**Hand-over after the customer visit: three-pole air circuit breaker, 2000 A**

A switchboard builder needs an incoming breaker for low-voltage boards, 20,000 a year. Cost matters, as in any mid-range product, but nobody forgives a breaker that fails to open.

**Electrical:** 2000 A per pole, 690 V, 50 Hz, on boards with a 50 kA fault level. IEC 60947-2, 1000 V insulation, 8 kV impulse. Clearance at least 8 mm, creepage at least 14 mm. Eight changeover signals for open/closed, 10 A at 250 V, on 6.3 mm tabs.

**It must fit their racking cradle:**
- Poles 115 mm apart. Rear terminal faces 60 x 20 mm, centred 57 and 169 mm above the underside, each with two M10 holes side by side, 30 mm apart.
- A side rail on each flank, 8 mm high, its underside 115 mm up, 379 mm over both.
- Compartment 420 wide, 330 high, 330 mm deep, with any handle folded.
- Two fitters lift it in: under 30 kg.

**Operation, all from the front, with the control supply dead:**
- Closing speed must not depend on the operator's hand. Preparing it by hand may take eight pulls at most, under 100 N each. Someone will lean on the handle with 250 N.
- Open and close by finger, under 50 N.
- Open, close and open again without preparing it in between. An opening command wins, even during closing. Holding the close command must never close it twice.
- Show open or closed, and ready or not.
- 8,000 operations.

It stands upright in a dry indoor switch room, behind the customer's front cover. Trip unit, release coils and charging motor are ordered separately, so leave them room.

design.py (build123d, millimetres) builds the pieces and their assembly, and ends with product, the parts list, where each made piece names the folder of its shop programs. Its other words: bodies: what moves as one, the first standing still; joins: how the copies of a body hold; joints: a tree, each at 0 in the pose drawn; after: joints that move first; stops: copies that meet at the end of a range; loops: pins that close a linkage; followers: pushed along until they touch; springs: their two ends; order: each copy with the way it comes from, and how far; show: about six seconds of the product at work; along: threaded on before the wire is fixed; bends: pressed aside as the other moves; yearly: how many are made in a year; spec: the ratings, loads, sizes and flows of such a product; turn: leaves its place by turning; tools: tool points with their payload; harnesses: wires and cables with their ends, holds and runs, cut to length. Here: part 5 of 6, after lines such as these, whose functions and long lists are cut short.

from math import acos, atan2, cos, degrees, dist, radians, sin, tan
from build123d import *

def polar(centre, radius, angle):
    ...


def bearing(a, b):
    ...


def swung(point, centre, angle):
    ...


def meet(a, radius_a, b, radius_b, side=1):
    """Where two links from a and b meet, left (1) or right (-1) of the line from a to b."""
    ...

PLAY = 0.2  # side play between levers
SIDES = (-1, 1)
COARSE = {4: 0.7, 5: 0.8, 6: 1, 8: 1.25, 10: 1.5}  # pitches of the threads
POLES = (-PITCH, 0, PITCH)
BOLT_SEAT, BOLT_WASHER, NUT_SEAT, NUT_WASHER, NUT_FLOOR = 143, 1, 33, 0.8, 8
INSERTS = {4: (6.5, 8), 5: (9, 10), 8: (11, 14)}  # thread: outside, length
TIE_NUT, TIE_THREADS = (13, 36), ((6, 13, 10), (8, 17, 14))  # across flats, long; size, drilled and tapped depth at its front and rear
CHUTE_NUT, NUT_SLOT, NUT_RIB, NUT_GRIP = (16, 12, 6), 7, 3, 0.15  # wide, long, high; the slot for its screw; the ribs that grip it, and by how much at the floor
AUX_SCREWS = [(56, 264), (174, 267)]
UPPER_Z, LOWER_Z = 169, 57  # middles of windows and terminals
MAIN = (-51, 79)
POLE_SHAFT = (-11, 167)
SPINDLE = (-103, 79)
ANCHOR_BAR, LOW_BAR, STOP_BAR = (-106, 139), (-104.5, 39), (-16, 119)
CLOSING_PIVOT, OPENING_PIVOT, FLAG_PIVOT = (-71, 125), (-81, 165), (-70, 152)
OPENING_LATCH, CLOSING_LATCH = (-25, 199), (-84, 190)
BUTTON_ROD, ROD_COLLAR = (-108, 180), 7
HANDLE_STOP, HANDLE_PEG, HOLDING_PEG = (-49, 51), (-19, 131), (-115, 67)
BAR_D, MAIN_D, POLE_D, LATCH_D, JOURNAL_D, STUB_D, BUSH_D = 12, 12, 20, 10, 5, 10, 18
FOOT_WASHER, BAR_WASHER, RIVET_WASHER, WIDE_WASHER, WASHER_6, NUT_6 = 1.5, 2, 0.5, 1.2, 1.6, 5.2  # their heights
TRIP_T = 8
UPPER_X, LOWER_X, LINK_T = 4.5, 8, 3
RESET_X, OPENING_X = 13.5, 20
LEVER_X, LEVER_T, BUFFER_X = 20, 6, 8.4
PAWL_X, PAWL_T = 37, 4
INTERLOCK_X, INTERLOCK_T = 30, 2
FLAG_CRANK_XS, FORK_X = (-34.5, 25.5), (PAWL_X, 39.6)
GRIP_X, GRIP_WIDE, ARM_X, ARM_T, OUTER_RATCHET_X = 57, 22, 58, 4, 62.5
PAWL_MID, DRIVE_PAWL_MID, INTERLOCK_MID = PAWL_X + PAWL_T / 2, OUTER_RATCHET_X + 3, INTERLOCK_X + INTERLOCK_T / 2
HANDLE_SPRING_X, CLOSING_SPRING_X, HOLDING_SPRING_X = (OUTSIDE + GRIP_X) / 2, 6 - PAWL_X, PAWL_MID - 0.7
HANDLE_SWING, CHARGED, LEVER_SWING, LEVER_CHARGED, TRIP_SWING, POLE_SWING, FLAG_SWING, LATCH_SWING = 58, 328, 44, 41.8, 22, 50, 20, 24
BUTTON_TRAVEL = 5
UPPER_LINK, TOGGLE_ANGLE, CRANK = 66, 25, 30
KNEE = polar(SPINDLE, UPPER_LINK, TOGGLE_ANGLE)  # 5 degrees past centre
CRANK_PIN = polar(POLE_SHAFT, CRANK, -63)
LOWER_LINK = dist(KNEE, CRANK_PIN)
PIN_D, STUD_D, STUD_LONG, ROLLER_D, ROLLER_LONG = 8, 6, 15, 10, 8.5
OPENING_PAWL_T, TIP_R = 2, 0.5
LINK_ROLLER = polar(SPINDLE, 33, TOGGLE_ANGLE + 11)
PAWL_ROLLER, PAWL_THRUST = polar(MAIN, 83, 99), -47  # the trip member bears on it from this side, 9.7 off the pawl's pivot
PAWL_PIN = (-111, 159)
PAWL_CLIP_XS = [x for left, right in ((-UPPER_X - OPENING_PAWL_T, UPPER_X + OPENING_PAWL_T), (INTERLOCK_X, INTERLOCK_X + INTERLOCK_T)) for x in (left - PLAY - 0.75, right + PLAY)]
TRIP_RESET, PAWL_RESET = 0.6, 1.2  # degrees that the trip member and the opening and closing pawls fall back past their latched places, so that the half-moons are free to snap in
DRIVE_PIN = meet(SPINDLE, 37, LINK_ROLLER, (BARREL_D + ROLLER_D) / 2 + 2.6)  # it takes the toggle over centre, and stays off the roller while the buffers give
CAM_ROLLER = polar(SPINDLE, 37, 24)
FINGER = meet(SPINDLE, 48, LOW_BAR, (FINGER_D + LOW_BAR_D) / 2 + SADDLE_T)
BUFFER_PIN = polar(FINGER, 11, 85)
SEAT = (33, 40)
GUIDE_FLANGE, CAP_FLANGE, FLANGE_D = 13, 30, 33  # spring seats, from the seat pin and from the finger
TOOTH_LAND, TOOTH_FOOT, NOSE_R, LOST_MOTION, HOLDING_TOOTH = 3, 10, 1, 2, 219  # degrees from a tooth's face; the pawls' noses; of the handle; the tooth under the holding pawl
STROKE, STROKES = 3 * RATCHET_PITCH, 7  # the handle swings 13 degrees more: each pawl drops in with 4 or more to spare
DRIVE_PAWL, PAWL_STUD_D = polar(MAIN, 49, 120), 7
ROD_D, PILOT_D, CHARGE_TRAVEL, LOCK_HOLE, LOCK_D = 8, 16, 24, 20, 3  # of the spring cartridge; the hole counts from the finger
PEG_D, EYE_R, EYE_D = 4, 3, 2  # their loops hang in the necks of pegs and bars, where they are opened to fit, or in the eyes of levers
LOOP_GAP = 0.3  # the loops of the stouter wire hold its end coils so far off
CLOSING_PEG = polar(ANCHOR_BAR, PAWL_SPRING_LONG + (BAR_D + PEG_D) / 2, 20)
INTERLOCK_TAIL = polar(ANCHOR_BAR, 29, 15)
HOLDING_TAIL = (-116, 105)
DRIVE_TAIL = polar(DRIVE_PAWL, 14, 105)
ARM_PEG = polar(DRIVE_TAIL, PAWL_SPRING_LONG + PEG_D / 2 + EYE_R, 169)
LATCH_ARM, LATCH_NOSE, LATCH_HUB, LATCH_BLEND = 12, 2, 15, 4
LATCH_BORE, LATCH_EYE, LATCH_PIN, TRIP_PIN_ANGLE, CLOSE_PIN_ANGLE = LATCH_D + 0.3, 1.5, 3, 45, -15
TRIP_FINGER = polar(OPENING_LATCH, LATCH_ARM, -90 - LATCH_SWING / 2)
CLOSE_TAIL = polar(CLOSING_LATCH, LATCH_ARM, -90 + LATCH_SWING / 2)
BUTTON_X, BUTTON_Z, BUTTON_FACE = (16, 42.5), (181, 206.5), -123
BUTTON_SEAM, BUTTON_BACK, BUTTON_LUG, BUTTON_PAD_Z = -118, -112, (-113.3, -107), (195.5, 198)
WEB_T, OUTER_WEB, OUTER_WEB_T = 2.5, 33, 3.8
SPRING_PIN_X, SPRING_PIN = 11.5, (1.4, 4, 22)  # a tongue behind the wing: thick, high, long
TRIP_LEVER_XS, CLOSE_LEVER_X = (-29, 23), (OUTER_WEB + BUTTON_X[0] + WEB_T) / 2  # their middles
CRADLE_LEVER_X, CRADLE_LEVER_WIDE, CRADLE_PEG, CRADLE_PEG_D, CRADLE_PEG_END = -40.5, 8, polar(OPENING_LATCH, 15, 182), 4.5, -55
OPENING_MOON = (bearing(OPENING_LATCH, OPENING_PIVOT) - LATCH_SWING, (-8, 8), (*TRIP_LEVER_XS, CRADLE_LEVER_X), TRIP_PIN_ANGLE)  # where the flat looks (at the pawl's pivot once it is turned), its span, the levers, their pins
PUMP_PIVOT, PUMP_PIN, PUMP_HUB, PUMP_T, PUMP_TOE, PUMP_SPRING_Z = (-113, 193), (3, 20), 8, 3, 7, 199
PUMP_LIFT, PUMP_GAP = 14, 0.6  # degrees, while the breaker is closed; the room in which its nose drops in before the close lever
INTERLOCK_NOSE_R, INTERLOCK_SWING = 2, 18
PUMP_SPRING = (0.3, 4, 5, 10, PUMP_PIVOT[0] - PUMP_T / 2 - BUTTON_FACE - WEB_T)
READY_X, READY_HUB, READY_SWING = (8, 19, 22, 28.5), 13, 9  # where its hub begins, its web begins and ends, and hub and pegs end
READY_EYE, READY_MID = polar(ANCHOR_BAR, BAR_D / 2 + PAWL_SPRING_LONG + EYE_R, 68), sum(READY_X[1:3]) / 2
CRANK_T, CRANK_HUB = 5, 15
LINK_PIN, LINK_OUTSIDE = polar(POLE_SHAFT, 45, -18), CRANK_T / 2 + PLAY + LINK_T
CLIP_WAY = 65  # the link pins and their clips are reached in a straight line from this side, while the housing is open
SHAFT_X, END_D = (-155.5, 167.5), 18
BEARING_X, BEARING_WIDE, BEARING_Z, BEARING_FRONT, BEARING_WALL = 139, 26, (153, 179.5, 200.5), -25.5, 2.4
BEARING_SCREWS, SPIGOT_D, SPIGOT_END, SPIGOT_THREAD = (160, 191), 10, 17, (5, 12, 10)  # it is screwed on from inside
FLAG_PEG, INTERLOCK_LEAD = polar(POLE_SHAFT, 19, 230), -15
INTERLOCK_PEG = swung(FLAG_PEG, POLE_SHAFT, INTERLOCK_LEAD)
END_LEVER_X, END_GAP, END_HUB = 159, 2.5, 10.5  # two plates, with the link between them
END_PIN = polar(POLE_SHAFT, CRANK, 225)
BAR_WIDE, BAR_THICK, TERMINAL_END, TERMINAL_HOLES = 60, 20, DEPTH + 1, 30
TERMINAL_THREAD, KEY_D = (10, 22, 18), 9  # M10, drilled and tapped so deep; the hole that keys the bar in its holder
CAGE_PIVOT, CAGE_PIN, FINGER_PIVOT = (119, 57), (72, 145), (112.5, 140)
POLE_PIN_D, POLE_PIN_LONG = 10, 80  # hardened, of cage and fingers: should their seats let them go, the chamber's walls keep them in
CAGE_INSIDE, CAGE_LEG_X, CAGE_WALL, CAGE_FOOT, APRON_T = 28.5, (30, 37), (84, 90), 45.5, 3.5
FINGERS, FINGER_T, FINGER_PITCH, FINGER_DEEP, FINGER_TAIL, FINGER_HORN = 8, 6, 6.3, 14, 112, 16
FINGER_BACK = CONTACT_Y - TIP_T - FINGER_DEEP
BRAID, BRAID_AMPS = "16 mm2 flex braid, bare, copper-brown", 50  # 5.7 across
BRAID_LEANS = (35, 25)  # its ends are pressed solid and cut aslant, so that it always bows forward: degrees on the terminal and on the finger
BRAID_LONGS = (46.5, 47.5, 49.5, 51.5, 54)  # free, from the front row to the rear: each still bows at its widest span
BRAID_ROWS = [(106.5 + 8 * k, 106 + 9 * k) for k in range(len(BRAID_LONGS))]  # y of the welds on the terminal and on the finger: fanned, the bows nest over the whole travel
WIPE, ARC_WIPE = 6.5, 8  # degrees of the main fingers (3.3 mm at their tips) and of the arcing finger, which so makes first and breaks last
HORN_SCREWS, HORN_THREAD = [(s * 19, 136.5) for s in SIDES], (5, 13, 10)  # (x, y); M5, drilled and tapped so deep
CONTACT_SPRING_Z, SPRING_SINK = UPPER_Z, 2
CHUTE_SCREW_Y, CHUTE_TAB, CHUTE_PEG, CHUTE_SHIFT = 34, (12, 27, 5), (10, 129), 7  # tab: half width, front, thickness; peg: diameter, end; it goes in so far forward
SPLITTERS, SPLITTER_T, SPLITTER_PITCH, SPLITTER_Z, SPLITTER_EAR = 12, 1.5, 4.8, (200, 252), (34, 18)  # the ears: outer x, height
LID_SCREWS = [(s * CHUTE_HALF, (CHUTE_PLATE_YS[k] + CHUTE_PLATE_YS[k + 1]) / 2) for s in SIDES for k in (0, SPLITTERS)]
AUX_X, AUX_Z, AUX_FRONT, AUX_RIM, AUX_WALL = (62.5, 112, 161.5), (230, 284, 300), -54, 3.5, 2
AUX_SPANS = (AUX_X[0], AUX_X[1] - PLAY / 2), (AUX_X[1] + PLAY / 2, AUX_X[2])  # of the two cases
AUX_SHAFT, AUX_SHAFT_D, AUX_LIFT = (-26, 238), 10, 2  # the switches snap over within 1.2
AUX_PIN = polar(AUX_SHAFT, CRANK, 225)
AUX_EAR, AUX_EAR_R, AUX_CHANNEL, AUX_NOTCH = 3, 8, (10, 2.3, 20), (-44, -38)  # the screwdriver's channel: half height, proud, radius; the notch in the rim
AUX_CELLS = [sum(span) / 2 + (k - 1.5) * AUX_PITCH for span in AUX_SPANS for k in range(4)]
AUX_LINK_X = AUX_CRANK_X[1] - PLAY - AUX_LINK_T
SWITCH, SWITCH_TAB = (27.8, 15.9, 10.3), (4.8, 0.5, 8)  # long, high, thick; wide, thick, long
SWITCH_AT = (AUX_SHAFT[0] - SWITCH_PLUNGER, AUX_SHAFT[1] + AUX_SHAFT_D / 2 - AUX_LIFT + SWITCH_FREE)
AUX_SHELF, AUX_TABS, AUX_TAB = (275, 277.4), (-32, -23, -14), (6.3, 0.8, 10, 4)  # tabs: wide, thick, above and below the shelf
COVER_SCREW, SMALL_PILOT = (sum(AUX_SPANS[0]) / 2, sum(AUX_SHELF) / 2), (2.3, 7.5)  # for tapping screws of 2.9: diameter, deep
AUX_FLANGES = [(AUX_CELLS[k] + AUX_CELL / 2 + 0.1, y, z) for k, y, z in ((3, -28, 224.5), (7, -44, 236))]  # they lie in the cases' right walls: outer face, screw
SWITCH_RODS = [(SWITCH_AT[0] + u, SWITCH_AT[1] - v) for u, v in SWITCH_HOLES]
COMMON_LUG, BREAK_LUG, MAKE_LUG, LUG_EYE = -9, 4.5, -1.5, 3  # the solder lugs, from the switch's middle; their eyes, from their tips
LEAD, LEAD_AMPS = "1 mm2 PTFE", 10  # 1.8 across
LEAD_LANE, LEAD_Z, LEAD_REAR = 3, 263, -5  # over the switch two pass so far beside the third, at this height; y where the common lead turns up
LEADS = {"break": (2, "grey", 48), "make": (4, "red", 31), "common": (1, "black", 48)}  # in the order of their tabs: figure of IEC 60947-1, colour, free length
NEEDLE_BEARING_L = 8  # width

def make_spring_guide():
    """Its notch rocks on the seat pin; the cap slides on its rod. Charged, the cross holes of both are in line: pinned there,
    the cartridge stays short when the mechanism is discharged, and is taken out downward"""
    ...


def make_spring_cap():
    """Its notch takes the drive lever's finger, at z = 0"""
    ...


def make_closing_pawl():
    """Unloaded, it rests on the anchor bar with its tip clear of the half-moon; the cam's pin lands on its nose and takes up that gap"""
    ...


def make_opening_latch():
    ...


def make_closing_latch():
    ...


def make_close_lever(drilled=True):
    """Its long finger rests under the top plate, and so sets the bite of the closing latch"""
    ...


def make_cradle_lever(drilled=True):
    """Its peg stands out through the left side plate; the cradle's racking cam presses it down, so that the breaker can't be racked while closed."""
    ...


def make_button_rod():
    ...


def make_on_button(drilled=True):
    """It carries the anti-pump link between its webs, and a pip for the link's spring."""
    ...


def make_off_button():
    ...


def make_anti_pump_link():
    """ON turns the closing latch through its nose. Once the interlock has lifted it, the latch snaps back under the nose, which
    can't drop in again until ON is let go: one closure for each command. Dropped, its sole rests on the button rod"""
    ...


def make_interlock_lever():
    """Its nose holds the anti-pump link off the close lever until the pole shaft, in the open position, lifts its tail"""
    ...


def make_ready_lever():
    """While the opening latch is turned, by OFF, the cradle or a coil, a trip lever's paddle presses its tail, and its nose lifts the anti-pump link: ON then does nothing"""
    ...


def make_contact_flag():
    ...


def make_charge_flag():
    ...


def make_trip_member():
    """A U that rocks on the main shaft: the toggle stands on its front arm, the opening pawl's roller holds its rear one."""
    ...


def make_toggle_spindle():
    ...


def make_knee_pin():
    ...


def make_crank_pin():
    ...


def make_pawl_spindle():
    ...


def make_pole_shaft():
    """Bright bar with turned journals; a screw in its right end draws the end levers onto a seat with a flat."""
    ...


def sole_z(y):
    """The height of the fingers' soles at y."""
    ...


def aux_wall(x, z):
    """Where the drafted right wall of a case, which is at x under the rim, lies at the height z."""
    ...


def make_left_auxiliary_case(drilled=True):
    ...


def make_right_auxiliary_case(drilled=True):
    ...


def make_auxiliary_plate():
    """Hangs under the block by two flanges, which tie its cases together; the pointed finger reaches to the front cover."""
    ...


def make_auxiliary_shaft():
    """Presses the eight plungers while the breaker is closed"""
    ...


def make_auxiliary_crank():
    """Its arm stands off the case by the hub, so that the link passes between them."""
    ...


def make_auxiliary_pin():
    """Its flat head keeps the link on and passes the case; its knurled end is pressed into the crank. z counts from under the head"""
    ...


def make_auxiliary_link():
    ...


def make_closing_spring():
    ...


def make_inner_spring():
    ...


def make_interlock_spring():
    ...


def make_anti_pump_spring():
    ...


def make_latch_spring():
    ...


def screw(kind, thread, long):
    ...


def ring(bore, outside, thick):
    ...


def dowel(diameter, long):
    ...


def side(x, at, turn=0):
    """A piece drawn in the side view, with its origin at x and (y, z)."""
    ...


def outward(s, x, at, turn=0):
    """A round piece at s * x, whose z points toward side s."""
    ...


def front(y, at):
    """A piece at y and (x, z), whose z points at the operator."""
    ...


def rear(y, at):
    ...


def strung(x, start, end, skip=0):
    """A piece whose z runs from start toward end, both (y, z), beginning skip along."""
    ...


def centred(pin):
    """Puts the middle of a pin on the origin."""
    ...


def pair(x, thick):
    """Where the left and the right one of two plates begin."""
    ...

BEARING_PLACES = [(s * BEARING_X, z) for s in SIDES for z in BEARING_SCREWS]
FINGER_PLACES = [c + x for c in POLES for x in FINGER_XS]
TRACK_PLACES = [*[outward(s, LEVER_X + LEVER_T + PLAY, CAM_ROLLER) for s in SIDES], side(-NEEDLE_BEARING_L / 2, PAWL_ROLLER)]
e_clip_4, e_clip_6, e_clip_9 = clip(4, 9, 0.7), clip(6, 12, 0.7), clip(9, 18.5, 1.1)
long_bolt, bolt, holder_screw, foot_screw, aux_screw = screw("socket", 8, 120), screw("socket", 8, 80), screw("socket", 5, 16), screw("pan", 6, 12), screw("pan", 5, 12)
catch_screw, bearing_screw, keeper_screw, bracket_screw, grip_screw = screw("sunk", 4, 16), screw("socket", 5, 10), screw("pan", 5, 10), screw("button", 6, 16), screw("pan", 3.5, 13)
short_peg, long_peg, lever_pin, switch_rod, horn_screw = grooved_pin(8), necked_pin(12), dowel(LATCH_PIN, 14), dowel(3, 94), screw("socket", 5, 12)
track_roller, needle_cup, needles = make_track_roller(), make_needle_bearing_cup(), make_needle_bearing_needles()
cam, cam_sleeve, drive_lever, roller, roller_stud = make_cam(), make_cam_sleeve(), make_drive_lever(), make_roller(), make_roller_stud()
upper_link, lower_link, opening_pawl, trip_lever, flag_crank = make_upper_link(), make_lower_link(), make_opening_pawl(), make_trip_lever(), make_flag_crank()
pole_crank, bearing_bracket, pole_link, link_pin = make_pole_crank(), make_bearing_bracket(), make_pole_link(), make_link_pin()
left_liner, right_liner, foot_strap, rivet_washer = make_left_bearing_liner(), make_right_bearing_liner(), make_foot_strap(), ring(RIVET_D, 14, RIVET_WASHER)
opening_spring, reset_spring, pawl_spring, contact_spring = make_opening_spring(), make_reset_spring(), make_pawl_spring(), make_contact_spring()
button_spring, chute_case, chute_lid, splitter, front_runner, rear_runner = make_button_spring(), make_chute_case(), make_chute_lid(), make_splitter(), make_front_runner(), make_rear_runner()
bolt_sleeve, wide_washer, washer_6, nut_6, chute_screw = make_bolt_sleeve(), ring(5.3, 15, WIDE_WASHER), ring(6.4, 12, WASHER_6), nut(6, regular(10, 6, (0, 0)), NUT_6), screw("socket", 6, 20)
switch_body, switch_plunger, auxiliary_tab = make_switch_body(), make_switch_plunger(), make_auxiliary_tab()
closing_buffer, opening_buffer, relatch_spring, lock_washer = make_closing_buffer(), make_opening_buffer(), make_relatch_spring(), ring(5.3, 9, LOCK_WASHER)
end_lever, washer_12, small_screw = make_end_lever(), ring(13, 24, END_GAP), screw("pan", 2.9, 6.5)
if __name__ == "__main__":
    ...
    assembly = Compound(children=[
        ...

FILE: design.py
        *[side(x, FINGER) * closing_buffer for x in (-LEVER_X, BUFFER_X)],  # Closing buffer
        *[outward(-s, -LEVER_X - LEVER_T, BUFFER_PIN) * lever_pin for s in SIDES],  # Buffer pin
        *[place * track_roller for place in TRACK_PLACES],  # Track roller
        *[place * needle_cup for place in TRACK_PLACES],  # Needle bearing cup
        *[place * needles for place in TRACK_PLACES],  # Needle bearing needles
        side(-ROLLER_LONG / 2, LINK_ROLLER) * roller,  # Roller-1
        *[outward(s, LEVER_X + LEVER_T + NEEDLE_BEARING_L + 2 * PLAY, CAM_ROLLER) * roller_stud for s in SIDES],  # Roller stud
        side(UPPER_X + LINK_T, LINK_ROLLER) * roller_stud,  # Roller stud-3
        side(UPPER_X + OPENING_PAWL_T, PAWL_ROLLER) * roller_stud,  # Roller stud-4
        strung(0, SEAT, FINGER) * Rot(0, 0, 90) * make_spring_guide(),  # Spring guide-1
        strung(0, SEAT, FINGER, dist(SEAT, FINGER)) * Rot(0, 0, 90) * make_spring_cap(),  # Spring cap-1
        strung(0, SEAT, FINGER, GUIDE_FLANGE) * make_closing_spring(),  # Closing spring-1
        strung(0, SEAT, FINGER, GUIDE_FLANGE) * make_inner_spring(),  # Inner spring-1
        side(-PAWL_X - PAWL_T, CLOSING_PIVOT) * make_closing_pawl(),  # Closing pawl-1
        side(CLOSING_SPRING_X, CLOSING_PEG) * long_peg,  # Long peg-4
        strung(CLOSING_SPRING_X, ANCHOR_BAR, CLOSING_PEG, BAR_D / 2 + LOOP_GAP) * relatch_spring,  # Relatch spring-1

        side(-TRIP_T / 2, MAIN) * make_trip_member(),  # Trip member-1
        side(0, SPINDLE) * make_toggle_spindle(),  # Toggle spindle-1
        *[side(x, SPINDLE) * e_clip_6 for x in pair(UPPER_X + LINK_T + PLAY, 0.7)],  # Spindle clip
        *[strung(s * RESET_X, SPINDLE, DRIVE_PIN, PIN_D / 2) * reset_spring for s in SIDES],  # Reset spring
        *[side(x, SPINDLE) * upper_link for x in pair(UPPER_X, LINK_T)],  # Upper link
        *[side(x, KNEE) * lower_link for x in pair(LOWER_X, LINK_T)],  # Lower link
        side(0, KNEE) * make_knee_pin(),  # Knee pin-1
        side(0, CRANK_PIN) * make_crank_pin(),  # Crank pin-1
        side(LOWER_X + LINK_T, KNEE, -90) * e_clip_6,  # Toggle clip-1
        *[side(x, CRANK_PIN, 180) * e_clip_6 for x in pair(LOWER_X + LINK_T, 0.7)],  # Toggle clip
        *[strung(s * OPENING_X, ANCHOR_BAR, CRANK_PIN, BAR_D / 2) * opening_spring for s in SIDES],  # Opening spring
        side(0, OPENING_PIVOT) * make_pawl_spindle(),  # Pawl spindle-1
        *[side(x, OPENING_PIVOT, -90) * e_clip_6 for x in PAWL_CLIP_XS],  # Spindle clip
        *[side(x, OPENING_PIVOT) * opening_pawl for x in pair(UPPER_X, OPENING_PAWL_T)],  # Opening pawl
        side(0, PAWL_PIN) * centred(dowel(4, 16)),  # Pawl pin-1
        strung(0, PAWL_PIN, BUTTON_ROD, PEG_D / 2 + LOOP_GAP) * relatch_spring,  # Relatch spring-2
        side(0, OPENING_PIVOT) * make_ready_lever(),  # Ready lever-1
        strung(READY_MID, ANCHOR_BAR, READY_EYE, BAR_D / 2) * pawl_spring,  # Pawl spring-2
        side(INTERLOCK_X, OPENING_PIVOT) * make_interlock_lever(),  # Interlock lever-1
        strung(INTERLOCK_MID, ANCHOR_BAR, INTERLOCK_TAIL, BAR_D / 2) * make_interlock_spring(),  # Interlock spring-1
        side(0, OPENING_LATCH) * make_opening_latch(),  # Opening latch-1
        side(0, CLOSING_LATCH) * make_closing_latch(),  # Closing latch-1
        *[side(x, OPENING_LATCH) * trip_lever for x in TRIP_LEVER_XS],  # Trip lever
        side(CRADLE_LEVER_X, OPENING_LATCH) * make_cradle_lever(),  # Cradle lever-1
        side(CLOSE_LEVER_X, CLOSING_LATCH) * make_close_lever(),  # Close lever-1
        *[strung(x, OPENING_LATCH, polar(OPENING_LATCH, 1, TRIP_PIN_ANGLE)) * centred(lever_pin) for x in OPENING_MOON[2]],  # Lever pin
        strung(CLOSE_LEVER_X, CLOSING_LATCH, polar(CLOSING_LATCH, 1, CLOSE_PIN_ANGLE)) * centred(lever_pin),  # Lever pin-4
        strung(CLOSE_LEVER_X, CLOSE_TAIL, TRIP_FINGER, LATCH_NOSE) * make_latch_spring(),  # Latch spring-1
        side(0, BUTTON_ROD) * make_button_rod(),  # Button rod-1
        Location() * make_off_button(),  # Off button-1
        Location() * make_on_button(),  # On button-1
        *[rear(BUTTON_SEAM, (s * SPRING_PIN_X, CLOSING_LATCH[1])) * button_spring for s in SIDES],  # Button spring
        side(CLOSE_LEVER_X, PUMP_PIVOT) * make_anti_pump_link(),  # Anti-pump link-1
        side(BUTTON_X[0] + 0.4, PUMP_PIVOT) * dowel(*PUMP_PIN),  # Anti-pump pin-1
        rear(BUTTON_FACE + WEB_T, (CLOSE_LEVER_X, PUMP_SPRING_Z)) * make_anti_pump_spring(),  # Anti-pump spring-1
        Location() * make_contact_flag(),  # Contact flag-1
        Location() * make_charge_flag(),  # Charge flag-1

        side(0, POLE_SHAFT) * make_pole_shaft(),  # Pole shaft-1
        *[side(c - CRANK_T / 2, POLE_SHAFT) * pole_crank for c in POLES],  # Pole crank
        *[side(x, POLE_SHAFT, turn) * flag_crank for x, turn in zip(FLAG_CRANK_XS, (0, INTERLOCK_LEAD))],  # Flag crank
        *[side(END_LEVER_X + x, POLE_SHAFT) * end_lever for x in (0, LINK_T + END_GAP)],  # End lever
        side(END_LEVER_X + LINK_T, POLE_SHAFT) * washer_12,  # End spacer-1
        side(SHAFT_X[1], POLE_SHAFT) * ring(6.4, 18, WASHER_6),  # End washer-1
        side(SHAFT_X[1] + WASHER_6, POLE_SHAFT) * screw("hexagon", 6, 12),  # End screw-1
        *[Pos(s * BEARING_X, 0, 0) * bearing_bracket for s in SIDES],  # Bearing bracket
        *[outward(-1, BEARING_WIDE / 2 - s * BEARING_X, POLE_SHAFT) * left_liner for s in SIDES],  # Left bearing liner
        *[outward(1, BEARING_WIDE / 2 + s * BEARING_X, POLE_SHAFT) * right_liner for s in SIDES],  # Right bearing liner
        *[rear(SPIGOT_END, at) * wide_washer for at in BEARING_PLACES],  # Wide washer
        *[rear(SPIGOT_END + WIDE_WASHER, at) * bearing_screw for at in BEARING_PLACES],  # Bearing screw

        Location() * make_left_auxiliary_case(),  # Left auxiliary case-1
        Location() * make_right_auxiliary_case(),  # Right auxiliary case-1
        *[front(-AUX_EAR, at) * aux_screw for at in AUX_SCREWS],  # Auxiliary screw
        front(AUX_FRONT, COVER_SCREW) * small_screw,  # Cover screw-1
        Location() * make_auxiliary_plate(),  # Auxiliary plate-1
        *[side(aux_wall(x, z), (y, z)) * small_screw for (_, x), (_, y, z) in zip(AUX_SPANS, AUX_FLANGES)],  # Flange screw
        *[side(x + SWITCH[2] / 2, SWITCH_AT) * Rot(180, 0, 0) * switch_body for x in AUX_CELLS],  # Switch body
        *[side(x + SWITCH[2] / 2, (SWITCH_AT[0], SWITCH_AT[1] + AUX_LIFT)) * Rot(180, 0, 0) * switch_plunger for x in AUX_CELLS],  # Switch plunger
        *[side(AUX_X[1], at) * centred(switch_rod) for at in SWITCH_RODS],  # Switch rod
        *[front(y + AUX_TAB[1] / 2, (x, AUX_SHELF[0])) * auxiliary_tab for x in AUX_CELLS for y in AUX_TABS],  # Auxiliary tab
        side(0, AUX_SHAFT) * make_auxiliary_shaft(),  # Auxiliary shaft-1
        side(AUX_X[2], AUX_SHAFT) * make_auxiliary_crank(),  # Auxiliary crank-1
        side(AUX_LINK_X, END_PIN) * make_auxiliary_link(),  # Auxiliary link-1
        side(AUX_LINK_X, AUX_PIN) * make_auxiliary_pin(),  # Auxiliary pin-1
        side(SHAFT_X[1], END_PIN) * short_peg,  # Short peg-1
        side(FLAG_CRANK_XS[0] + LINK_T, FLAG_PEG) * short_peg,  # Short peg-2
        outward(-1, -FLAG_CRANK_XS[1], INTERLOCK_PEG) * short_peg,  # Short peg-3
    ])


# ================================================================ Product
YELLOW, BEIGE, BLACKENED = "#b89b55 zinc steel", "#c2a688 plastic", "blackened steel"
CASE_STEEL, SHEET, HEADED = "case-hardening steel 16MnCr5", "steel DC01", "cold-heading steel C10C"
X, Y, Z = [1, 0, 0], [0, 1, 0], [0, 0, 1]
LEFT, RIGHT, FORE, BACK, ABOVE, BELOW = [-1, 0, 0], X, [0, -1, 0], Y, Z, [0, 0, -1]
NUMBERS = (1, 2, 3)  # of the poles


def made(material, finish, *names, **more):
    return {name: {"folder": name.lower().replace(" ", "_").replace("-", "_"), "material": material, "finish": finish, **more} for name in names}


def bought(name, finish="zinc steel", **more):
    return {"bought": name, "finish": finish, **more}


def thread(d, start, end, male=False):
    return {"male": male, "d": d, "pitch": COARSE[d], "from": start, "to": end}


def copies(name, *numbers):
    return [f"{name}-{k}" for k in numbers]


def run(name, last, first=1):
    return copies(name, *range(first, last + 1))


def batch(name, n, count=FINGERS):
    return run(name, n * count, (n - 1) * count + 1)


def hinge(name, on, at, x=0, **more):
    return {"name": name, "type": "hinge", "on": on, "moves": name, "at": [x, *at], "axis": X, **more}


def spring(copy, x, body_a, a, radius_a, body_b, b, radius_b):
    return {"copy": copy, "from": [body_a, [x, *polar(a, radius_a, bearing(a, b))]], "to": [body_b, [x, *polar(b, radius_b, bearing(b, a))]]}


def wire_end(on, by, x, at, out, **more):
    return {"on": on, "by": by, "at": [x, *at], "out": out, **more}


def braids(kind, k, x, n):
    """A finger's braids are resistance welded to its sole on the bench, and to the lower terminal from the free side before the next finger comes."""
    copy, ends, runs, wires = f"{kind} finger-{k}", {}, [], []
    up, down = ([0, *polar((0, 0), 1, s * (90 + lean))] for s, lean in zip((1, -1), BRAID_LEANS))
    for row, ((foot, seat), long) in enumerate(zip(BRAID_ROWS, BRAID_LONGS), 1):
        ends[f"sole{row}"] = wire_end(copy, "weld", x, (seat, sole_z(seat)), down)
        ends[f"bar{row}"] = wire_end(f"Lower terminal-{n}", "weld", x, (foot, LOWER_Z + BAR_THICK / 2), up, after=f"@tipped {copy}")
        runs.append([f"sole{row}", long, f"bar{row}"])
        wires.append([f"L{n}", f"sole{row}.1", f"bar{row}.1", BRAID, BRAID_AMPS])
    return {"name": f"Braids of {kind.lower()} finger {k}", "after": f"{kind} tip-{k}", "ends": ends, "runs": runs, "wires": wires}


def switch_leads(k, x):
    """Each lead is hooked through the eyes and soldered: to its tab on the bench, before that is staked; to the common lug while the switch is held behind its cell;
    to the other two lugs through the hatch, once the rods hold the switch. The cell keeps them from their neighbours, and the staked tabs take the switchboard's pull."""
    (y, z), (long, high, _), (_, lug_t, reach) = SWITCH_AT, SWITCH, SWITCH_TAB
    (break_y, make_y, common_y), (_, tab_t, _, below) = AUX_TABS, AUX_TAB
    foot, eye, tip = AUX_SHELF[0] - below, AUX_SHELF[0] - below / 2, y + long / 2 + reach
    switch, (break_tab, make_tab, common_tab) = f"Switch body-{k}", batch("Auxiliary tab", k, len(LEADS))
    ends = {"break tab": wire_end(break_tab, "solder", x, (break_y, foot), BELOW),
            "make tab": wire_end(make_tab, "solder", x, (make_y, foot), BELOW, after=make_tab),
            "common tab": wire_end(common_tab, "solder", x, (common_y + tab_t / 2, eye), BACK, after=common_tab),
            "break lug": wire_end(switch, "solder", x, (tip, z - BREAK_LUG), BACK, after="@switches 2"),
            "make lug": wire_end(switch, "solder", x, (tip, z - MAKE_LUG), [0, 2, 1], after="@switches 2"),
            "common lug": wire_end(switch, "solder", x, (y + COMMON_LUG + lug_t / 2, z + high / 2 + reach - LUG_EYE), BACK)}
    ways = {"break": [[x - LEAD_LANE, make_y, LEAD_Z]], "make": [[x, common_y, LEAD_Z]], "common": [[x, LEAD_REAR, eye], *[[x + LEAD_LANE, at, LEAD_Z] for at in (LEAD_REAR, break_y)]]}
    return {"name": f"Leads of switch {k}", "after": break_tab, "ends": ends,
            "runs": [{"via": [f"{name} tab", free, *ways[name], f"{name} lug"], "dressed": name == "common"} for name, (_, _, free) in LEADS.items()],
            "wires": [[f"{k}{figure}", f"{name} tab.1", f"{name} lug.1", f"{LEAD} {colour}", LEAD_AMPS] for name, (figure, colour, _) in LEADS.items()]}


def put(what, way=None, travel=30):
    return {"put": [what] if isinstance(what, str) else what, **({"from": way, "travel": travel} if way else {})}


def led(what, *path):
    return {**put(what), "path": list(path)}


def group(name, *steps):
    return {"group": name, "steps": list(steps)}


def folded(trip):
    """The toggle's angle when the contacts are open and the trip member has swung so far."""
    spindle = swung(SPINDLE, MAIN, trip)
    return round(bearing(spindle, meet(spindle, UPPER_LINK, swung(CRANK_PIN, POLE_SHAFT, -POLE_SWING), LOWER_LINK)) - TOGGLE_ANGLE - trip, 2)


def fixed_pole_steps(n):
    return [
        group(f"fixed pole {n}", put(f"Upper terminal-{n}"), put(f"Fixed contact-{n}", FORE), put(f"Upper holder-{n}", BACK)), put(f"@fixed pole {n}", FORE, 60), put(batch("Holder screw", n, 3), FORE, 50),
        group(f"horn {n}", put(f"Arc horn-{n}"), put(f"Arcing contact-{n}", FORE)), put(f"@horn {n}", FORE),
        *[led(batch(f"Horn {name}", n, 2), [0, 0, 44], [0, -40, 0]) for name in ("washer", "screw")]]


def moving_pole_steps(n):
    """The fingers' braids are welded to the terminal one finger after another, each from the free side, before the cage is put on."""
    fingers, tips = ([*batch(f"Contact {name}", n)[:FINGERS // 2], f"Arcing {name}-{n}", *batch(f"Contact {name}", n)[FINGERS // 2:]] for name in ("finger", "tip"))
    reach = [0, *polar((0, 0), 170, CLIP_WAY)]
    return [
        *[group(f"tipped {copy}", put(copy), put(tip, BACK)) for copy, tip in zip(fingers, tips)],
        group(f"sprung cage {n}", put(f"Contact cage-{n}"), put(batch("Pole link", n, 2), FORE), put(f"Link dowel-{n}", LEFT, 90), put([*batch("Contact spring", n), f"Contact spring-{3 * FINGERS + n}"], BACK)),
        group(f"moving pole {n}", put(f"Lower terminal-{n}"), put(f"Lower holder-{n}", BACK, 80), *[put(f"@tipped {copy}", RIGHT, 70) for copy in fingers],
              put(f"@sprung cage {n}", FORE, 60), put([f"Cage pin-{n}", f"Finger pin-{n}"], LEFT, 90)),
        put(f"@moving pole {n}", BACK, 110), led(f"Link pin-{n}", [-18, 0, 0], reach), led(f"Link clip-{n}", reach)]


def chute_steps(n):
    return [
        group(f"chute {n}", put(f"Chute case-{n}"), led(f"Rear runner-{n}", [0, 0, SPLITTER_EAR[1] + 0.5], [0, -8, 0], [0, 0, 40]), put(f"Front runner-{n}", ABOVE, 60), put(batch("Splitter", n, SPLITTERS), ABOVE, 60),
              put(f"Chute lid-{n}", ABOVE), put(batch("Lid screw", n, len(LID_SCREWS)), ABOVE)),
        led(f"@chute {n}", [0, -CHUTE_SHIFT + 0.5, 0], [0, 0, 110]), put(f"Chute washer-{n}", ABOVE, 60), put(f"Chute screw-{n}", ABOVE, 80)]


SPRING_WAY = [0, *polar((0, 0), 1, bearing(FINGER, SEAT))]
READY = {"cam": CHARGED, "trip": 0, "toggle": folded(0)}  # open, charged and relatched
STROKE_ENDS, SLIP_BACK = [HANDLE_SWING - LOST_MOTION + k * STROKE for k in range(STROKES)], 7
ALL_FINGERS = [*[("Contact", k, x, (k - 1) // FINGERS + 1) for k, x in enumerate(FINGER_PLACES, 1)], *[("Arcing", n, c, n) for n, c in zip(NUMBERS, POLES)]]  # kind, number, x, pole
WIPES, CONTACTS = {"Contact": WIPE, "Arcing": ARC_WIPE}, {"Contact": "Fixed contact", "Arcing": "Arcing contact"}

TERMINAL_THREADS = [thread(10, [s * TERMINAL_HOLES / 2, TERMINAL_END, 0], [s * TERMINAL_HOLES / 2, TERMINAL_END - TERMINAL_THREAD[2], 0]) for s in SIDES]
BRASS_INSERTS = {f"Insert M{d}": bought(f"knurled press-in brass insert M{d} x {long}", "brass", material="brass", threads=[thread(d, [0, 0, 0], [0, 0, long])]) for d, (_, long) in INSERTS.items()}

product = {
    "name": "Three-pole air circuit breaker, 2000 A",
    "yearly": 20000,
    "pieces": {
        **made("SMC", BEIGE, "Front housing"),
        **made("SMC", "#c3a893 plastic", "Rear housing"),
        **made("zinc", "#8b8d92 zinc", "Left catch", "Right catch"),
        **made("zinc", "zinc", "Post cap"),
        **made("zinc", "#b89b55 zinc", "Bearing bracket",
               threads=[thread(SPIGOT_THREAD[0], [0, SPIGOT_END - PLAY, z], [0, SPIGOT_END - PLAY - SPIGOT_THREAD[2], z]) for z in BEARING_SCREWS]),
        **made("sintered bronze", "#c4ab74 bronze", "Left bearing liner", "Right bearing liner", "Main bush"),
        **made(SHEET, "#8b8d92 zinc steel", "Catch plate"),
        **made(SHEET, "nickel steel", "Splitter", "Front runner", "Rear runner"),
        **made("copper ETP", "silver", "Upper terminal", threads=TERMINAL_THREADS + [thread(HORN_THREAD[0], [*at, BAR_THICK / 2], [*at, BAR_THICK / 2 - HORN_THREAD[2]]) for at in HORN_SCREWS]),
        **made("copper ETP", "silver", "Lower terminal", threads=TERMINAL_THREADS),
        **made("copper ETP", "silver", "Arc horn"),
        **made("copper ETP", "copper", "Contact finger", "Arcing finger"),
        **made("tungsten-copper contact", "#8f7f76 metal", "Arcing contact", "Arcing tip"),
        **made("silver contact AgNi", "silver", "Contact tip"),
        **made("silver contact AgSnO2", "silver", "Fixed contact"),
        **made("BMC", "#33241f plastic", "Upper holder", "Lower holder", "Contact cage", "Chute case", "Chute lid"),
        **made("structural steel S355", YELLOW, "Left side plate", "Right side plate", "Top plate", "Auxiliary plate"),
        **made(SHEET, YELLOW, "Foot strap", "Auxiliary link", "Flag cam", "Interlock lever"),
        **made("phosphor bronze", "#9c8648 bronze", "Shaft keeper"),
        **made("mild steel S235", YELLOW, "Cam sleeve", "Stop sleeve", "Handle sleeve"),
        **made("TPU", "#3a2a22 rubber", "Closing buffer", "Opening buffer"),
        **made("structural steel S355", YELLOW, "Pole shaft", "Pole crank", "Flag crank", "End lever", "Pole link", "Spring bracket", "Bolt sleeve"),
        **made("structural steel S355", YELLOW, "Tie nut", threads=[thread(d, [0, 0, end], [0, 0, abs(end - long)]) for end, (d, _, long) in zip((0, TIE_NUT[1]), TIE_THREADS)]),
        **made("structural steel S355", BLACKENED, "Handle arm"),
        **made(CASE_STEEL, YELLOW, "Spacer bar", "Low bar", set=True),
        **made(HEADED, YELLOW, "Anchor bar", "Post", "Handle stop", set=True),
        **made(CASE_STEEL, "zinc steel", "Stub spindle", "Pivot stud", set=True),
        **made(CASE_STEEL, BLACKENED, "Closing stud", set=True),
        **made(HEADED, "zinc steel", "Button rod", "Auxiliary pin"),
        **made(HEADED, BLACKENED, "Spring guide", "Spring cap", "Auxiliary shaft"),
        **made(CASE_STEEL, YELLOW, "Main shaft", "Drive lever", "Drive pin", "Lever finger", "Toggle spindle", "Crank pin", "Knee pin", "Link pin", "Opening pawl", "Closing pawl", "Holding pawl",
               "Opening latch", "Pawl spindle"),
        **made(CASE_STEEL, "zinc steel", "Trip member", "Closing latch", "Roller", "Track roller", "Roller stud", "Pawl stud"),
        **made(CASE_STEEL, BLACKENED, "Cam", "Ratchet", "Holding ratchet", "Drive pawl", "Upper link", "Lower link"),
        **made("spring steel", BLACKENED, "Closing spring", "Inner spring", "Opening spring", "Reset spring", "Pawl spring", "Holding spring", "Latch spring", "Handle spring", "Contact spring",
               "Interlock spring", "Anti-pump spring", "Button spring", "Relatch spring"),
        **made("PA6-GF30", "#4a4d55 plastic", "Handle grip"),
        **made("PBT-GF30 V0", "#d81e2c plastic", "Off button"),
        **made("PBT-GF30 V0", "#2a2c33 plastic", "On button"),
        **made("PA6 V0", "#2f6f4a plastic", "Contact flag"),
        **made("PA6 V0", "#8d8a3c plastic", "Charge flag"),
        **made("PA6-GF30 V0", "#e8e2d0 plastic", "Trip lever", "Cradle lever", "Auxiliary crank"),
        **made("PA6-GF30 V0", "#2a2c33 plastic", "Close lever", "Anti-pump link", "Ready lever"),
        **made("PBT-GF30 V0", "#24262c plastic", "Left auxiliary case", "Right auxiliary case"),
        **made("brass C260", "tin", "Auxiliary tab", set=True),
        **BRASS_INSERTS,
        "Through insert": bought("knurled press-in steel insert M5 x 17.5", material="steel", threads=[thread(5, [0, 0, 0], [0, 0, 17.5])]),
        "Chute nut": bought("rectangular nut M6, 16 x 12 x 6", "#6f7a5c zinc steel", material="steel", threads=[thread(6, [0, 0, 0], [0, 0, CHUTE_NUT[2]])]),
        # Screws and nuts that have no spring washer are fitted with thread locker.
        "Long bolt": bought("ISO4762 M8x120", BLACKENED), "Housing bolt": bought("ISO4762 M8x80", BLACKENED), "Housing nut": bought("ISO4032 M8", BLACKENED),
        "Holder screw": bought("ISO4762 M5x16"), "Horn screw": bought("ISO4762 M5x12"), "Catch screw": bought("ISO10642 M4x16", YELLOW), "Bearing screw": bought("ISO4762 M5x10"),
        "Foot screw": bought("ISO7045 M6x12", YELLOW), "Foot washer": bought("conical spring washer DIN 6796 M6", YELLOW, material="spring steel"),
        "Bracket screw": bought("ISO7380 M6x16", YELLOW), "Bracket nut": bought("ISO4032 M6", YELLOW), "Keeper screw": bought("ISO7045 M5x10"), "Post screw": bought("ISO7045 M5x12", YELLOW),
        "Auxiliary screw": bought("ISO7045 M5x12", YELLOW), "Cover screw": bought("TAPPING 2.9x6.5", YELLOW), "Flange screw": bought("TAPPING 2.9x6.5", YELLOW),
        "Grip screw": bought("TAPPING 3.5x13", BLACKENED),
        "Bar nut": bought("ISO4032 M8", YELLOW), "Bar washer": bought("conical spring washer DIN 6796 M8", YELLOW, material="spring steel"),
        "Anchor nut": bought("ISO4032 M6", YELLOW), "Anchor washer": bought("ISO7089 M6", YELLOW),
        "Earth screw": bought("ISO4017 M6x20", YELLOW), "Earth nut": bought("ISO4032 M6", YELLOW), "Earth washer": bought("ISO7089 M6", YELLOW),
        "Chute screw": bought("ISO4762 M6x20", BLACKENED), "Chute washer": bought("ISO7089 M6", BLACKENED), "Lid screw": bought("TAPPING 3.5x13", BLACKENED),
        "Wide washer": bought("large or penny washer ISO7093 M5, 15 x 1.2, zinc steel", material="steel"),
        "Anti-pump pin": bought("coiled spring pin 3 x 20, ISO 8750", BLACKENED, material="spring steel"),
        "Cam washer": bought("ISO7089 M12"), "End spacer": bought("ISO7089 M12", YELLOW), "Stud clip": bought("DIN6799 4", BLACKENED), "Link clip": bought("DIN6799 6", BLACKENED),
        "Spindle clip": bought("DIN6799 6", BLACKENED), "Toggle clip": bought("DIN6799 6", BLACKENED), "Shaft clip": bought("DIN6799 9", BLACKENED),
        **{f"{name} pin": bought("slotted spring pin 3 x 14, ISO 8752", BLACKENED, material="spring steel") for name in ("Lever", "Buffer")}, "Pawl pin": bought("ISO2338 4x16"),
        **{name: bought(f"hardened dowel pin {d} m6 x {POLE_PIN_LONG}, steel, ISO 8734", "ground steel", material="hardened steel, 60 HRC")
           for name, d in (("Cage pin", POLE_PIN_D), ("Finger pin", POLE_PIN_D), ("Link dowel", PIN_D))},
        **{f"Needle bearing {name}": bought("drawn cup needle bearing HK0608, 6 x 10 x 8", "bright steel", material=material, grams=grams)
           for name, material, grams in (("cup", "case-hardened sheet steel", 1.16), ("needles", "bearing steel 100Cr6 needles in a steel cage", 0.95))},
        "Seat pin": bought("hardened dowel pin 8 m6 x 50, steel, ISO 8734", "ground steel", material="hardened steel, 60 HRC"),
        "Cam pin": bought("hardened dowel pin 6 m6 x 12, steel, ISO 8734", "ground steel", material="hardened steel, 60 HRC"),
        "Long peg": bought("grooved pin with neck 4 x 12, steel, DIN 1469", YELLOW, material="mild steel"),
        **{f"{name} washer": bought(f"shim ring 8 x 14 x {thick}, steel, DIN 988", "#6b665c steel", material="steel") for name, thick in (("Bolt", BOLT_WASHER), ("Rivet", RIVET_WASHER))},
        "Nut washer": bought("ribbed conical safety washer M8, 8.4 x 13 x 0.8", BLACKENED, material="spring steel"),
        **{f"{name} washer": bought("ribbed conical safety washer M5, 5.3 x 9 x 0.6", material="spring steel") for name in ("Keeper", "Horn")},
        "End screw": bought("ISO4017 M6x12", YELLOW), "End washer": bought("large or penny washer ISO7093 M6, 18 x 1.6, zinc steel", YELLOW, material="steel"),
        "Short peg": bought("grooved pin 4 x 8, round head, steel, ISO 8746", YELLOW, material="mild steel"),
        "Switch rod": bought("ground steel rod 3 x 94", "ground steel", material="steel"),
        "Switch body": bought("snap-action microswitch V3, plunger, 16 A 250 V, solder lugs 4.8", "black plastic", material="pbt", grams=6.1),
        "Switch plunger": bought("snap-action microswitch V3, plunger, 16 A 250 V, solder lugs 4.8", "red plastic", material="pbt", grams=0.1),
    },
    "bodies": {
        "frame": [],
        "handle": ["Handle arm-1", "Handle grip-1", *run("Grip screw", 2), "Pawl stud-1", "Long peg-3"],
        "drive pawl": ["Drive pawl-1"],
        "cam": ["Main shaft-1", *run("Cam", 2), "Cam pin-1", *run("Cam sleeve", 2), "Cam washer-1", "Holding ratchet-1", "Ratchet-1", "Flag cam-1", "Shaft clip-1", "Stop sleeve-1", "Handle sleeve-1"],
        "holding pawl": ["Holding pawl-1"],
        "drive lever": [*run("Drive lever", 2), "Drive pin-1", "Lever finger-1", *run("Closing buffer", 2), *run("Buffer pin", 2), *run("Track roller", 2),
                        *run("Needle bearing cup", 2), *run("Needle bearing needles", 2), *run("Roller stud", 2)],
        "spring guide": ["Spring guide-1"],
        "spring cap": ["Spring cap-1"],
        "closing pawl": ["Closing pawl-1", "Long peg-4"],
        "closing latch": ["Closing latch-1", "Close lever-1", "Lever pin-4"],
        "opening latch": ["Opening latch-1", *run("Trip lever", 2), "Cradle lever-1", *run("Lever pin", 3)],
        "on": ["On button-1", "Anti-pump pin-1"],
        "anti-pump": ["Anti-pump link-1"],
        "off": ["Off button-1"],
        "opening pawl": [*run("Opening pawl", 2), "Track roller-3", "Needle bearing cup-3", "Needle bearing needles-3", "Roller stud-4", "Pawl pin-1"],
        "trip": ["Trip member-1", "Toggle spindle-1", *run("Spindle clip", 2)],
        "toggle": [*run("Upper link", 2), "Roller-1", "Roller stud-3"],
        "knee": [*run("Lower link", 2), "Knee pin-1", "Crank pin-1", *run("Toggle clip", 3)],
        "pole shaft": ["Pole shaft-1", *run("Pole crank", 3), *run("Flag crank", 2), *run("End lever", 2), "End spacer-1", "End washer-1", "End screw-1", *run("Short peg", 3)],
        "interlock": ["Interlock lever-1"],
        "ready": ["Ready lever-1"],
        **{f"links {n}": [*batch("Pole link", n, 2), f"Link pin-{n}", f"Link clip-{n}"] for n in NUMBERS},
        **{f"cage {n}": [f"Contact cage-{n}", f"Finger pin-{n}", f"Link dowel-{n}"] for n in NUMBERS},
        **{f"{kind.lower()} finger {k}": [f"{kind} finger-{k}", f"{kind} tip-{k}"] for kind, k, _, _ in ALL_FINGERS},
        "contact flag": ["Contact flag-1"],
        "charge flag": ["Charge flag-1"],
        "auxiliary link": ["Auxiliary link-1"],
        "auxiliary shaft": ["Auxiliary shaft-1", "Auxiliary crank-1", "Auxiliary pin-1"],
        **{f"plunger {k}": [f"Switch plunger-{k}"] for k in range(1, 9)},
    },
    "joints": [
        hinge("handle", "frame", MAIN, ARM_X, range=[0, HANDLE_SWING]),
        hinge("drive pawl", "handle", DRIVE_PAWL, DRIVE_PAWL_MID, range=[-12, 0]),
        hinge("cam", "frame", MAIN, after={"closing latch": -LATCH_SWING}),  # one way only, by the drive pawl and from the crest on by the spring; it is ON that turns the latch
        hinge("holding pawl", "frame", SPINDLE, PAWL_MID, range=[-1, 5.5]),
        hinge("drive lever", "frame", SPINDLE, range=[0, LEVER_SWING + 1]),
        hinge("spring guide", "frame", SEAT),
        {"name": "spring cap", "type": "slide", "on": "spring guide", "moves": "spring cap", "at": [0, *FINGER], "axis": SPRING_WAY, "range": [-0.2, CHARGE_TRAVEL]},
        hinge("closing pawl", "frame", CLOSING_PIVOT, -PAWL_MID, range=[-6, 0]),
        hinge("closing latch", "frame", CLOSING_LATCH, range=[-LATCH_SWING - 2, 0]),
        hinge("opening latch", "frame", OPENING_LATCH, range=[0, LATCH_SWING + 1]),
        *[{"name": name, "type": "slide", "on": "frame", "moves": name, "at": [s * CLOSE_LEVER_X, *BUTTON_ROD], "axis": Y, "range": [0, BUTTON_TRAVEL], **more}
          for s, name, more in ((-1, "off", {}), (1, "on", {"after": READY}))],
        hinge("anti-pump", "on", PUMP_PIVOT, CLOSE_LEVER_X, range=[-PUMP_LIFT, 6]),
        hinge("interlock", "frame", OPENING_PIVOT, INTERLOCK_MID, range=[-1, INTERLOCK_SWING]),
        hinge("ready", "frame", OPENING_PIVOT, READY_MID, range=[-READY_SWING - 3, 0]),
        hinge("opening pawl", "frame", OPENING_PIVOT, range=[-PAWL_RESET, 8.5]),
        hinge("trip", "frame", MAIN, range=[-TRIP_RESET, TRIP_SWING], after={"off": BUTTON_TRAVEL, "toggle": 0}),
        hinge("toggle", "trip", SPINDLE, range=[0, folded(0)], after={"cam": CHARGED, "trip": 0}),  # springs and the drive pin move this and the trip member
        hinge("knee", "toggle", KNEE),
        hinge("pole shaft", "frame", POLE_SHAFT),
        *[hinge(f"links {n}", "pole shaft", LINK_PIN, c) for n, c in zip(NUMBERS, POLES)],
        *[hinge(f"cage {n}", "frame", CAGE_PIVOT, c) for n, c in zip(NUMBERS, POLES)],
        *[hinge(f"{kind.lower()} finger {k}", f"cage {n}", FINGER_PIVOT, x, range=[-WIPES[kind], 0.4]) for kind, k, x, n in ALL_FINGERS],
        hinge("contact flag", "frame", FLAG_PIVOT, -PAWL_MID),
        hinge("charge flag", "frame", FLAG_PIVOT, PAWL_MID, range=[0, FLAG_SWING]),
        hinge("auxiliary link", "pole shaft", END_PIN, AUX_LINK_X),
        hinge("auxiliary shaft", "frame", AUX_SHAFT, AUX_X[1]),
        *[{"name": f"plunger {k}", "type": "slide", "on": "frame", "moves": f"plunger {k}", "at": [x, AUX_SHAFT[0], SWITCH_AT[1]], "axis": Z, "range": [-AUX_LIFT, 0.6]} for k, x in enumerate(AUX_CELLS, 1)],
    ],
    "loops": [
        {"between": ["spring cap", "drive lever"], "at": [0, *FINGER], "axis": X},
        {"between": ["knee", "pole shaft"], "at": [0, *CRANK_PIN], "axis": X},
        *[{"between": [f"links {n}", f"cage {n}"], "at": [c, *CAGE_PIN], "axis": X} for n, c in zip(NUMBERS, POLES)],
        {"between": ["contact flag", "pole shaft"], "type": "slot", "at": [-PAWL_MID, *FLAG_PEG], "axis": X, "along": [0, *polar((0, 0), 1, bearing(FLAG_PIVOT, FLAG_PEG))]},
        {"between": ["auxiliary link", "auxiliary shaft"], "at": [AUX_LINK_X, *AUX_PIN], "axis": X},
    ],
    "followers": [
        {"joint": "drive pawl", "between": ["Drive pawl-1", "Ratchet-1"], "toward": 1},
        {"joint": "holding pawl", "between": ["Holding pawl-1", "Holding ratchet-1"], "toward": 1},
        {"joint": "drive lever", "between": ["Track roller-2", "Cam-2"], "toward": -1},
        {"joint": "closing pawl", "between": ["Closing pawl-1", "Cam pin-1"], "toward": 1},
        {"joint": "opening latch", "between": ["Trip lever-1", "Off button-1"], "toward": -1},
        {"joint": "ready", "between": ["Ready lever-1", "Trip lever-2"], "toward": 1},
        {"joint": "interlock", "between": ["Interlock lever-1", "Short peg-3"], "toward": -1},
        {"joint": "anti-pump", "between": ["Anti-pump link-1", "Interlock lever-1", "Ready lever-1"], "toward": -1},
        {"joint": "closing latch", "between": ["Close lever-1", "Anti-pump link-1"], "toward": 1},
        {"joint": "opening pawl", "between": ["Track roller-3", "Trip member-1"], "toward": -1},
        {"joint": "charge flag", "between": ["Charge flag-1", "Flag cam-1"], "toward": 1},
        *[{"joint": f"{kind.lower()} finger {k}", "between": [f"{kind} tip-{k}", f"{CONTACTS[kind]}-{n}"], "toward": -1} for kind, k, _, n in ALL_FINGERS],
        *[{"joint": f"plunger {k}", "between": [f"Switch plunger-{k}", "Auxiliary shaft-1"], "toward": -1} for k in range(1, 9)],
    ],
    "stops": [
        *[{"joint": "handle", "at": at, "between": ["Handle arm-1", "Handle stop-1"]} for at in (0, HANDLE_SWING)],
        *[{"joint": name.lower(), "at": at, "between": [f"{name} button-1", "Button rod-1"]} for name in ("On", "Off") for at in (0, BUTTON_TRAVEL)],
        {"joint": "drive lever", "at": 0, "between": ["Closing buffer-1", "Low bar-1"]},
        {"joint": "closing latch", "at": 0, "between": ["Close lever-1", "Top plate-1"]},
        {"joint": "opening pawl", "at": -PAWL_RESET, "between": ["Opening pawl-1", "Anchor bar-1"]},
        {"joint": "closing pawl", "at": 0, "between": ["Closing pawl-1", "Anchor bar-1"]},
        {"joint": "trip", "at": -TRIP_RESET, "between": ["Trip member-1", "Spacer bar-1"]},
        {"joint": "trip", "at": TRIP_SWING, "between": ["Trip member-1", "Low bar-1"]},
        {"joint": "toggle", "at": 0, "between": ["Knee pin-1", "Trip member-1"]},
        {"joint": "toggle", "at": folded(0), "between": ["Pole crank-2", "Spacer bar-1"]},
        *[{"joint": f"{kind.lower()} finger {k}", "at": -WIPES[kind], "between": [f"{kind} finger-{k}", f"Contact cage-{n}"]} for kind, k, _, n in ALL_FINGERS],
    ],
    "bends": [[copy, f"Contact cage-{n}"] for n in NUMBERS for copy in batch("Opening buffer", n, 2)],
    "springs": [
        *[spring(f"{name} spring-1", 0, "spring guide", SEAT, GUIDE_FLANGE, "spring cap", FINGER, CAP_FLANGE) for name in ("Closing", "Inner")],
        *[spring(f"Opening spring-{k}", s * OPENING_X, "frame", ANCHOR_BAR, BAR_D / 2, "knee", CRANK_PIN, PIN_D / 2) for k, s in zip(NUMBERS, SIDES)],
        *[spring(f"Reset spring-{k}", s * RESET_X, "trip", SPINDLE, PIN_D / 2, "drive lever", DRIVE_PIN, PIN_D / 2) for k, s in zip(NUMBERS, SIDES)],
        spring("Handle spring-1", HANDLE_SPRING_X, "frame", HANDLE_PEG, PEG_D / 2, "handle", DRIVE_PAWL, STUD_D / 2),
        spring("Holding spring-1", HOLDING_SPRING_X, "frame", HOLDING_PEG, PEG_D / 2 + LOOP_GAP, "holding pawl", HOLDING_TAIL, EYE_R + LOOP_GAP),
        spring("Latch spring-1", CLOSE_LEVER_X, "closing latch", CLOSE_TAIL, LATCH_NOSE, "opening latch", TRIP_FINGER, LATCH_NOSE),
        spring("Pawl spring-1", DRIVE_PAWL_MID, "handle", ARM_PEG, PEG_D / 2, "drive pawl", DRIVE_TAIL, EYE_R),
        spring("Pawl spring-2", READY_MID, "frame", ANCHOR_BAR, BAR_D / 2, "ready", READY_EYE, EYE_R),
        spring("Relatch spring-1", CLOSING_SPRING_X, "frame", ANCHOR_BAR, BAR_D / 2 + LOOP_GAP, "closing pawl", CLOSING_PEG, PEG_D / 2 + LOOP_GAP),
        spring("Relatch spring-2", 0, "opening pawl", PAWL_PIN, PEG_D / 2 + LOOP_GAP, "frame", BUTTON_ROD, ROD_COLLAR / 2 + LOOP_GAP),
        spring("Interlock spring-1", INTERLOCK_MID, "frame", ANCHOR_BAR, BAR_D / 2, "interlock", INTERLOCK_TAIL, EYE_R),
        spring("Anti-pump spring-1", CLOSE_LEVER_X, "on", (BUTTON_FACE + WEB_T, PUMP_SPRING_Z), 0, "anti-pump", (BUTTON_FACE + WEB_T + PUMP_SPRING[4], PUMP_SPRING_Z), 0),
        *[spring(f"Button spring-{k}", s * SPRING_PIN_X, body, (BUTTON_SEAM, CLOSING_LATCH[1]), 0, "closing latch", CLOSING_LATCH, LATCH_D / 2) for k, s, body in ((1, -1, "off"), (2, 1, "on"))],
        *[spring(f"Contact spring-{number}", x, f"{kind.lower()} finger {k}", (FINGER_BACK, CONTACT_SPRING_Z), 0, f"cage {n}", (CAGE_WALL[1] - SPRING_SINK, CONTACT_SPRING_Z), 0)
          for number, (kind, k, x, n) in enumerate(ALL_FINGERS, 1)],
    ],
    # Main circuits L1, L2, L3, 690 V 50 Hz, 2000 A a pole, from the switchboard's bars, two M10 on each terminal: upper terminal (1200 mm2), fixed contact, 8 tips and fingers (670 mm2),
    # 40 braids of 16 mm2 (50 A each, 3.1 A/mm2), lower terminal (1200 mm2). In parallel, for the arc: horn, arcing contact, tip and finger, 5 braids;
    # from horn and finger the arc jumps to the chute's runners, and goes out between its splitters.
    # Signal circuits, 250 V 10 A, from the switchboard's control supply, which fuses them at 10 A: 8 changeover switches, each with three leads of 1 mm2 to its tabs;
    # from the front, those of the first are 12 (break), 14 (make) and 11 (common). The switchboard's wires, 1 to 1.5 mm2, come down the ducts with 6.3 receptacles.
    # The mechanism is charged by hand and needs no supply; the cages insulate it from the poles. The switchboard's earth lead goes between the nuts of the earth screw, with an M6 ring.
    "harnesses": [*[braids(*place) for place in ALL_FINGERS], *[switch_leads(k, x) for k, x in enumerate(AUX_CELLS, 1)]],
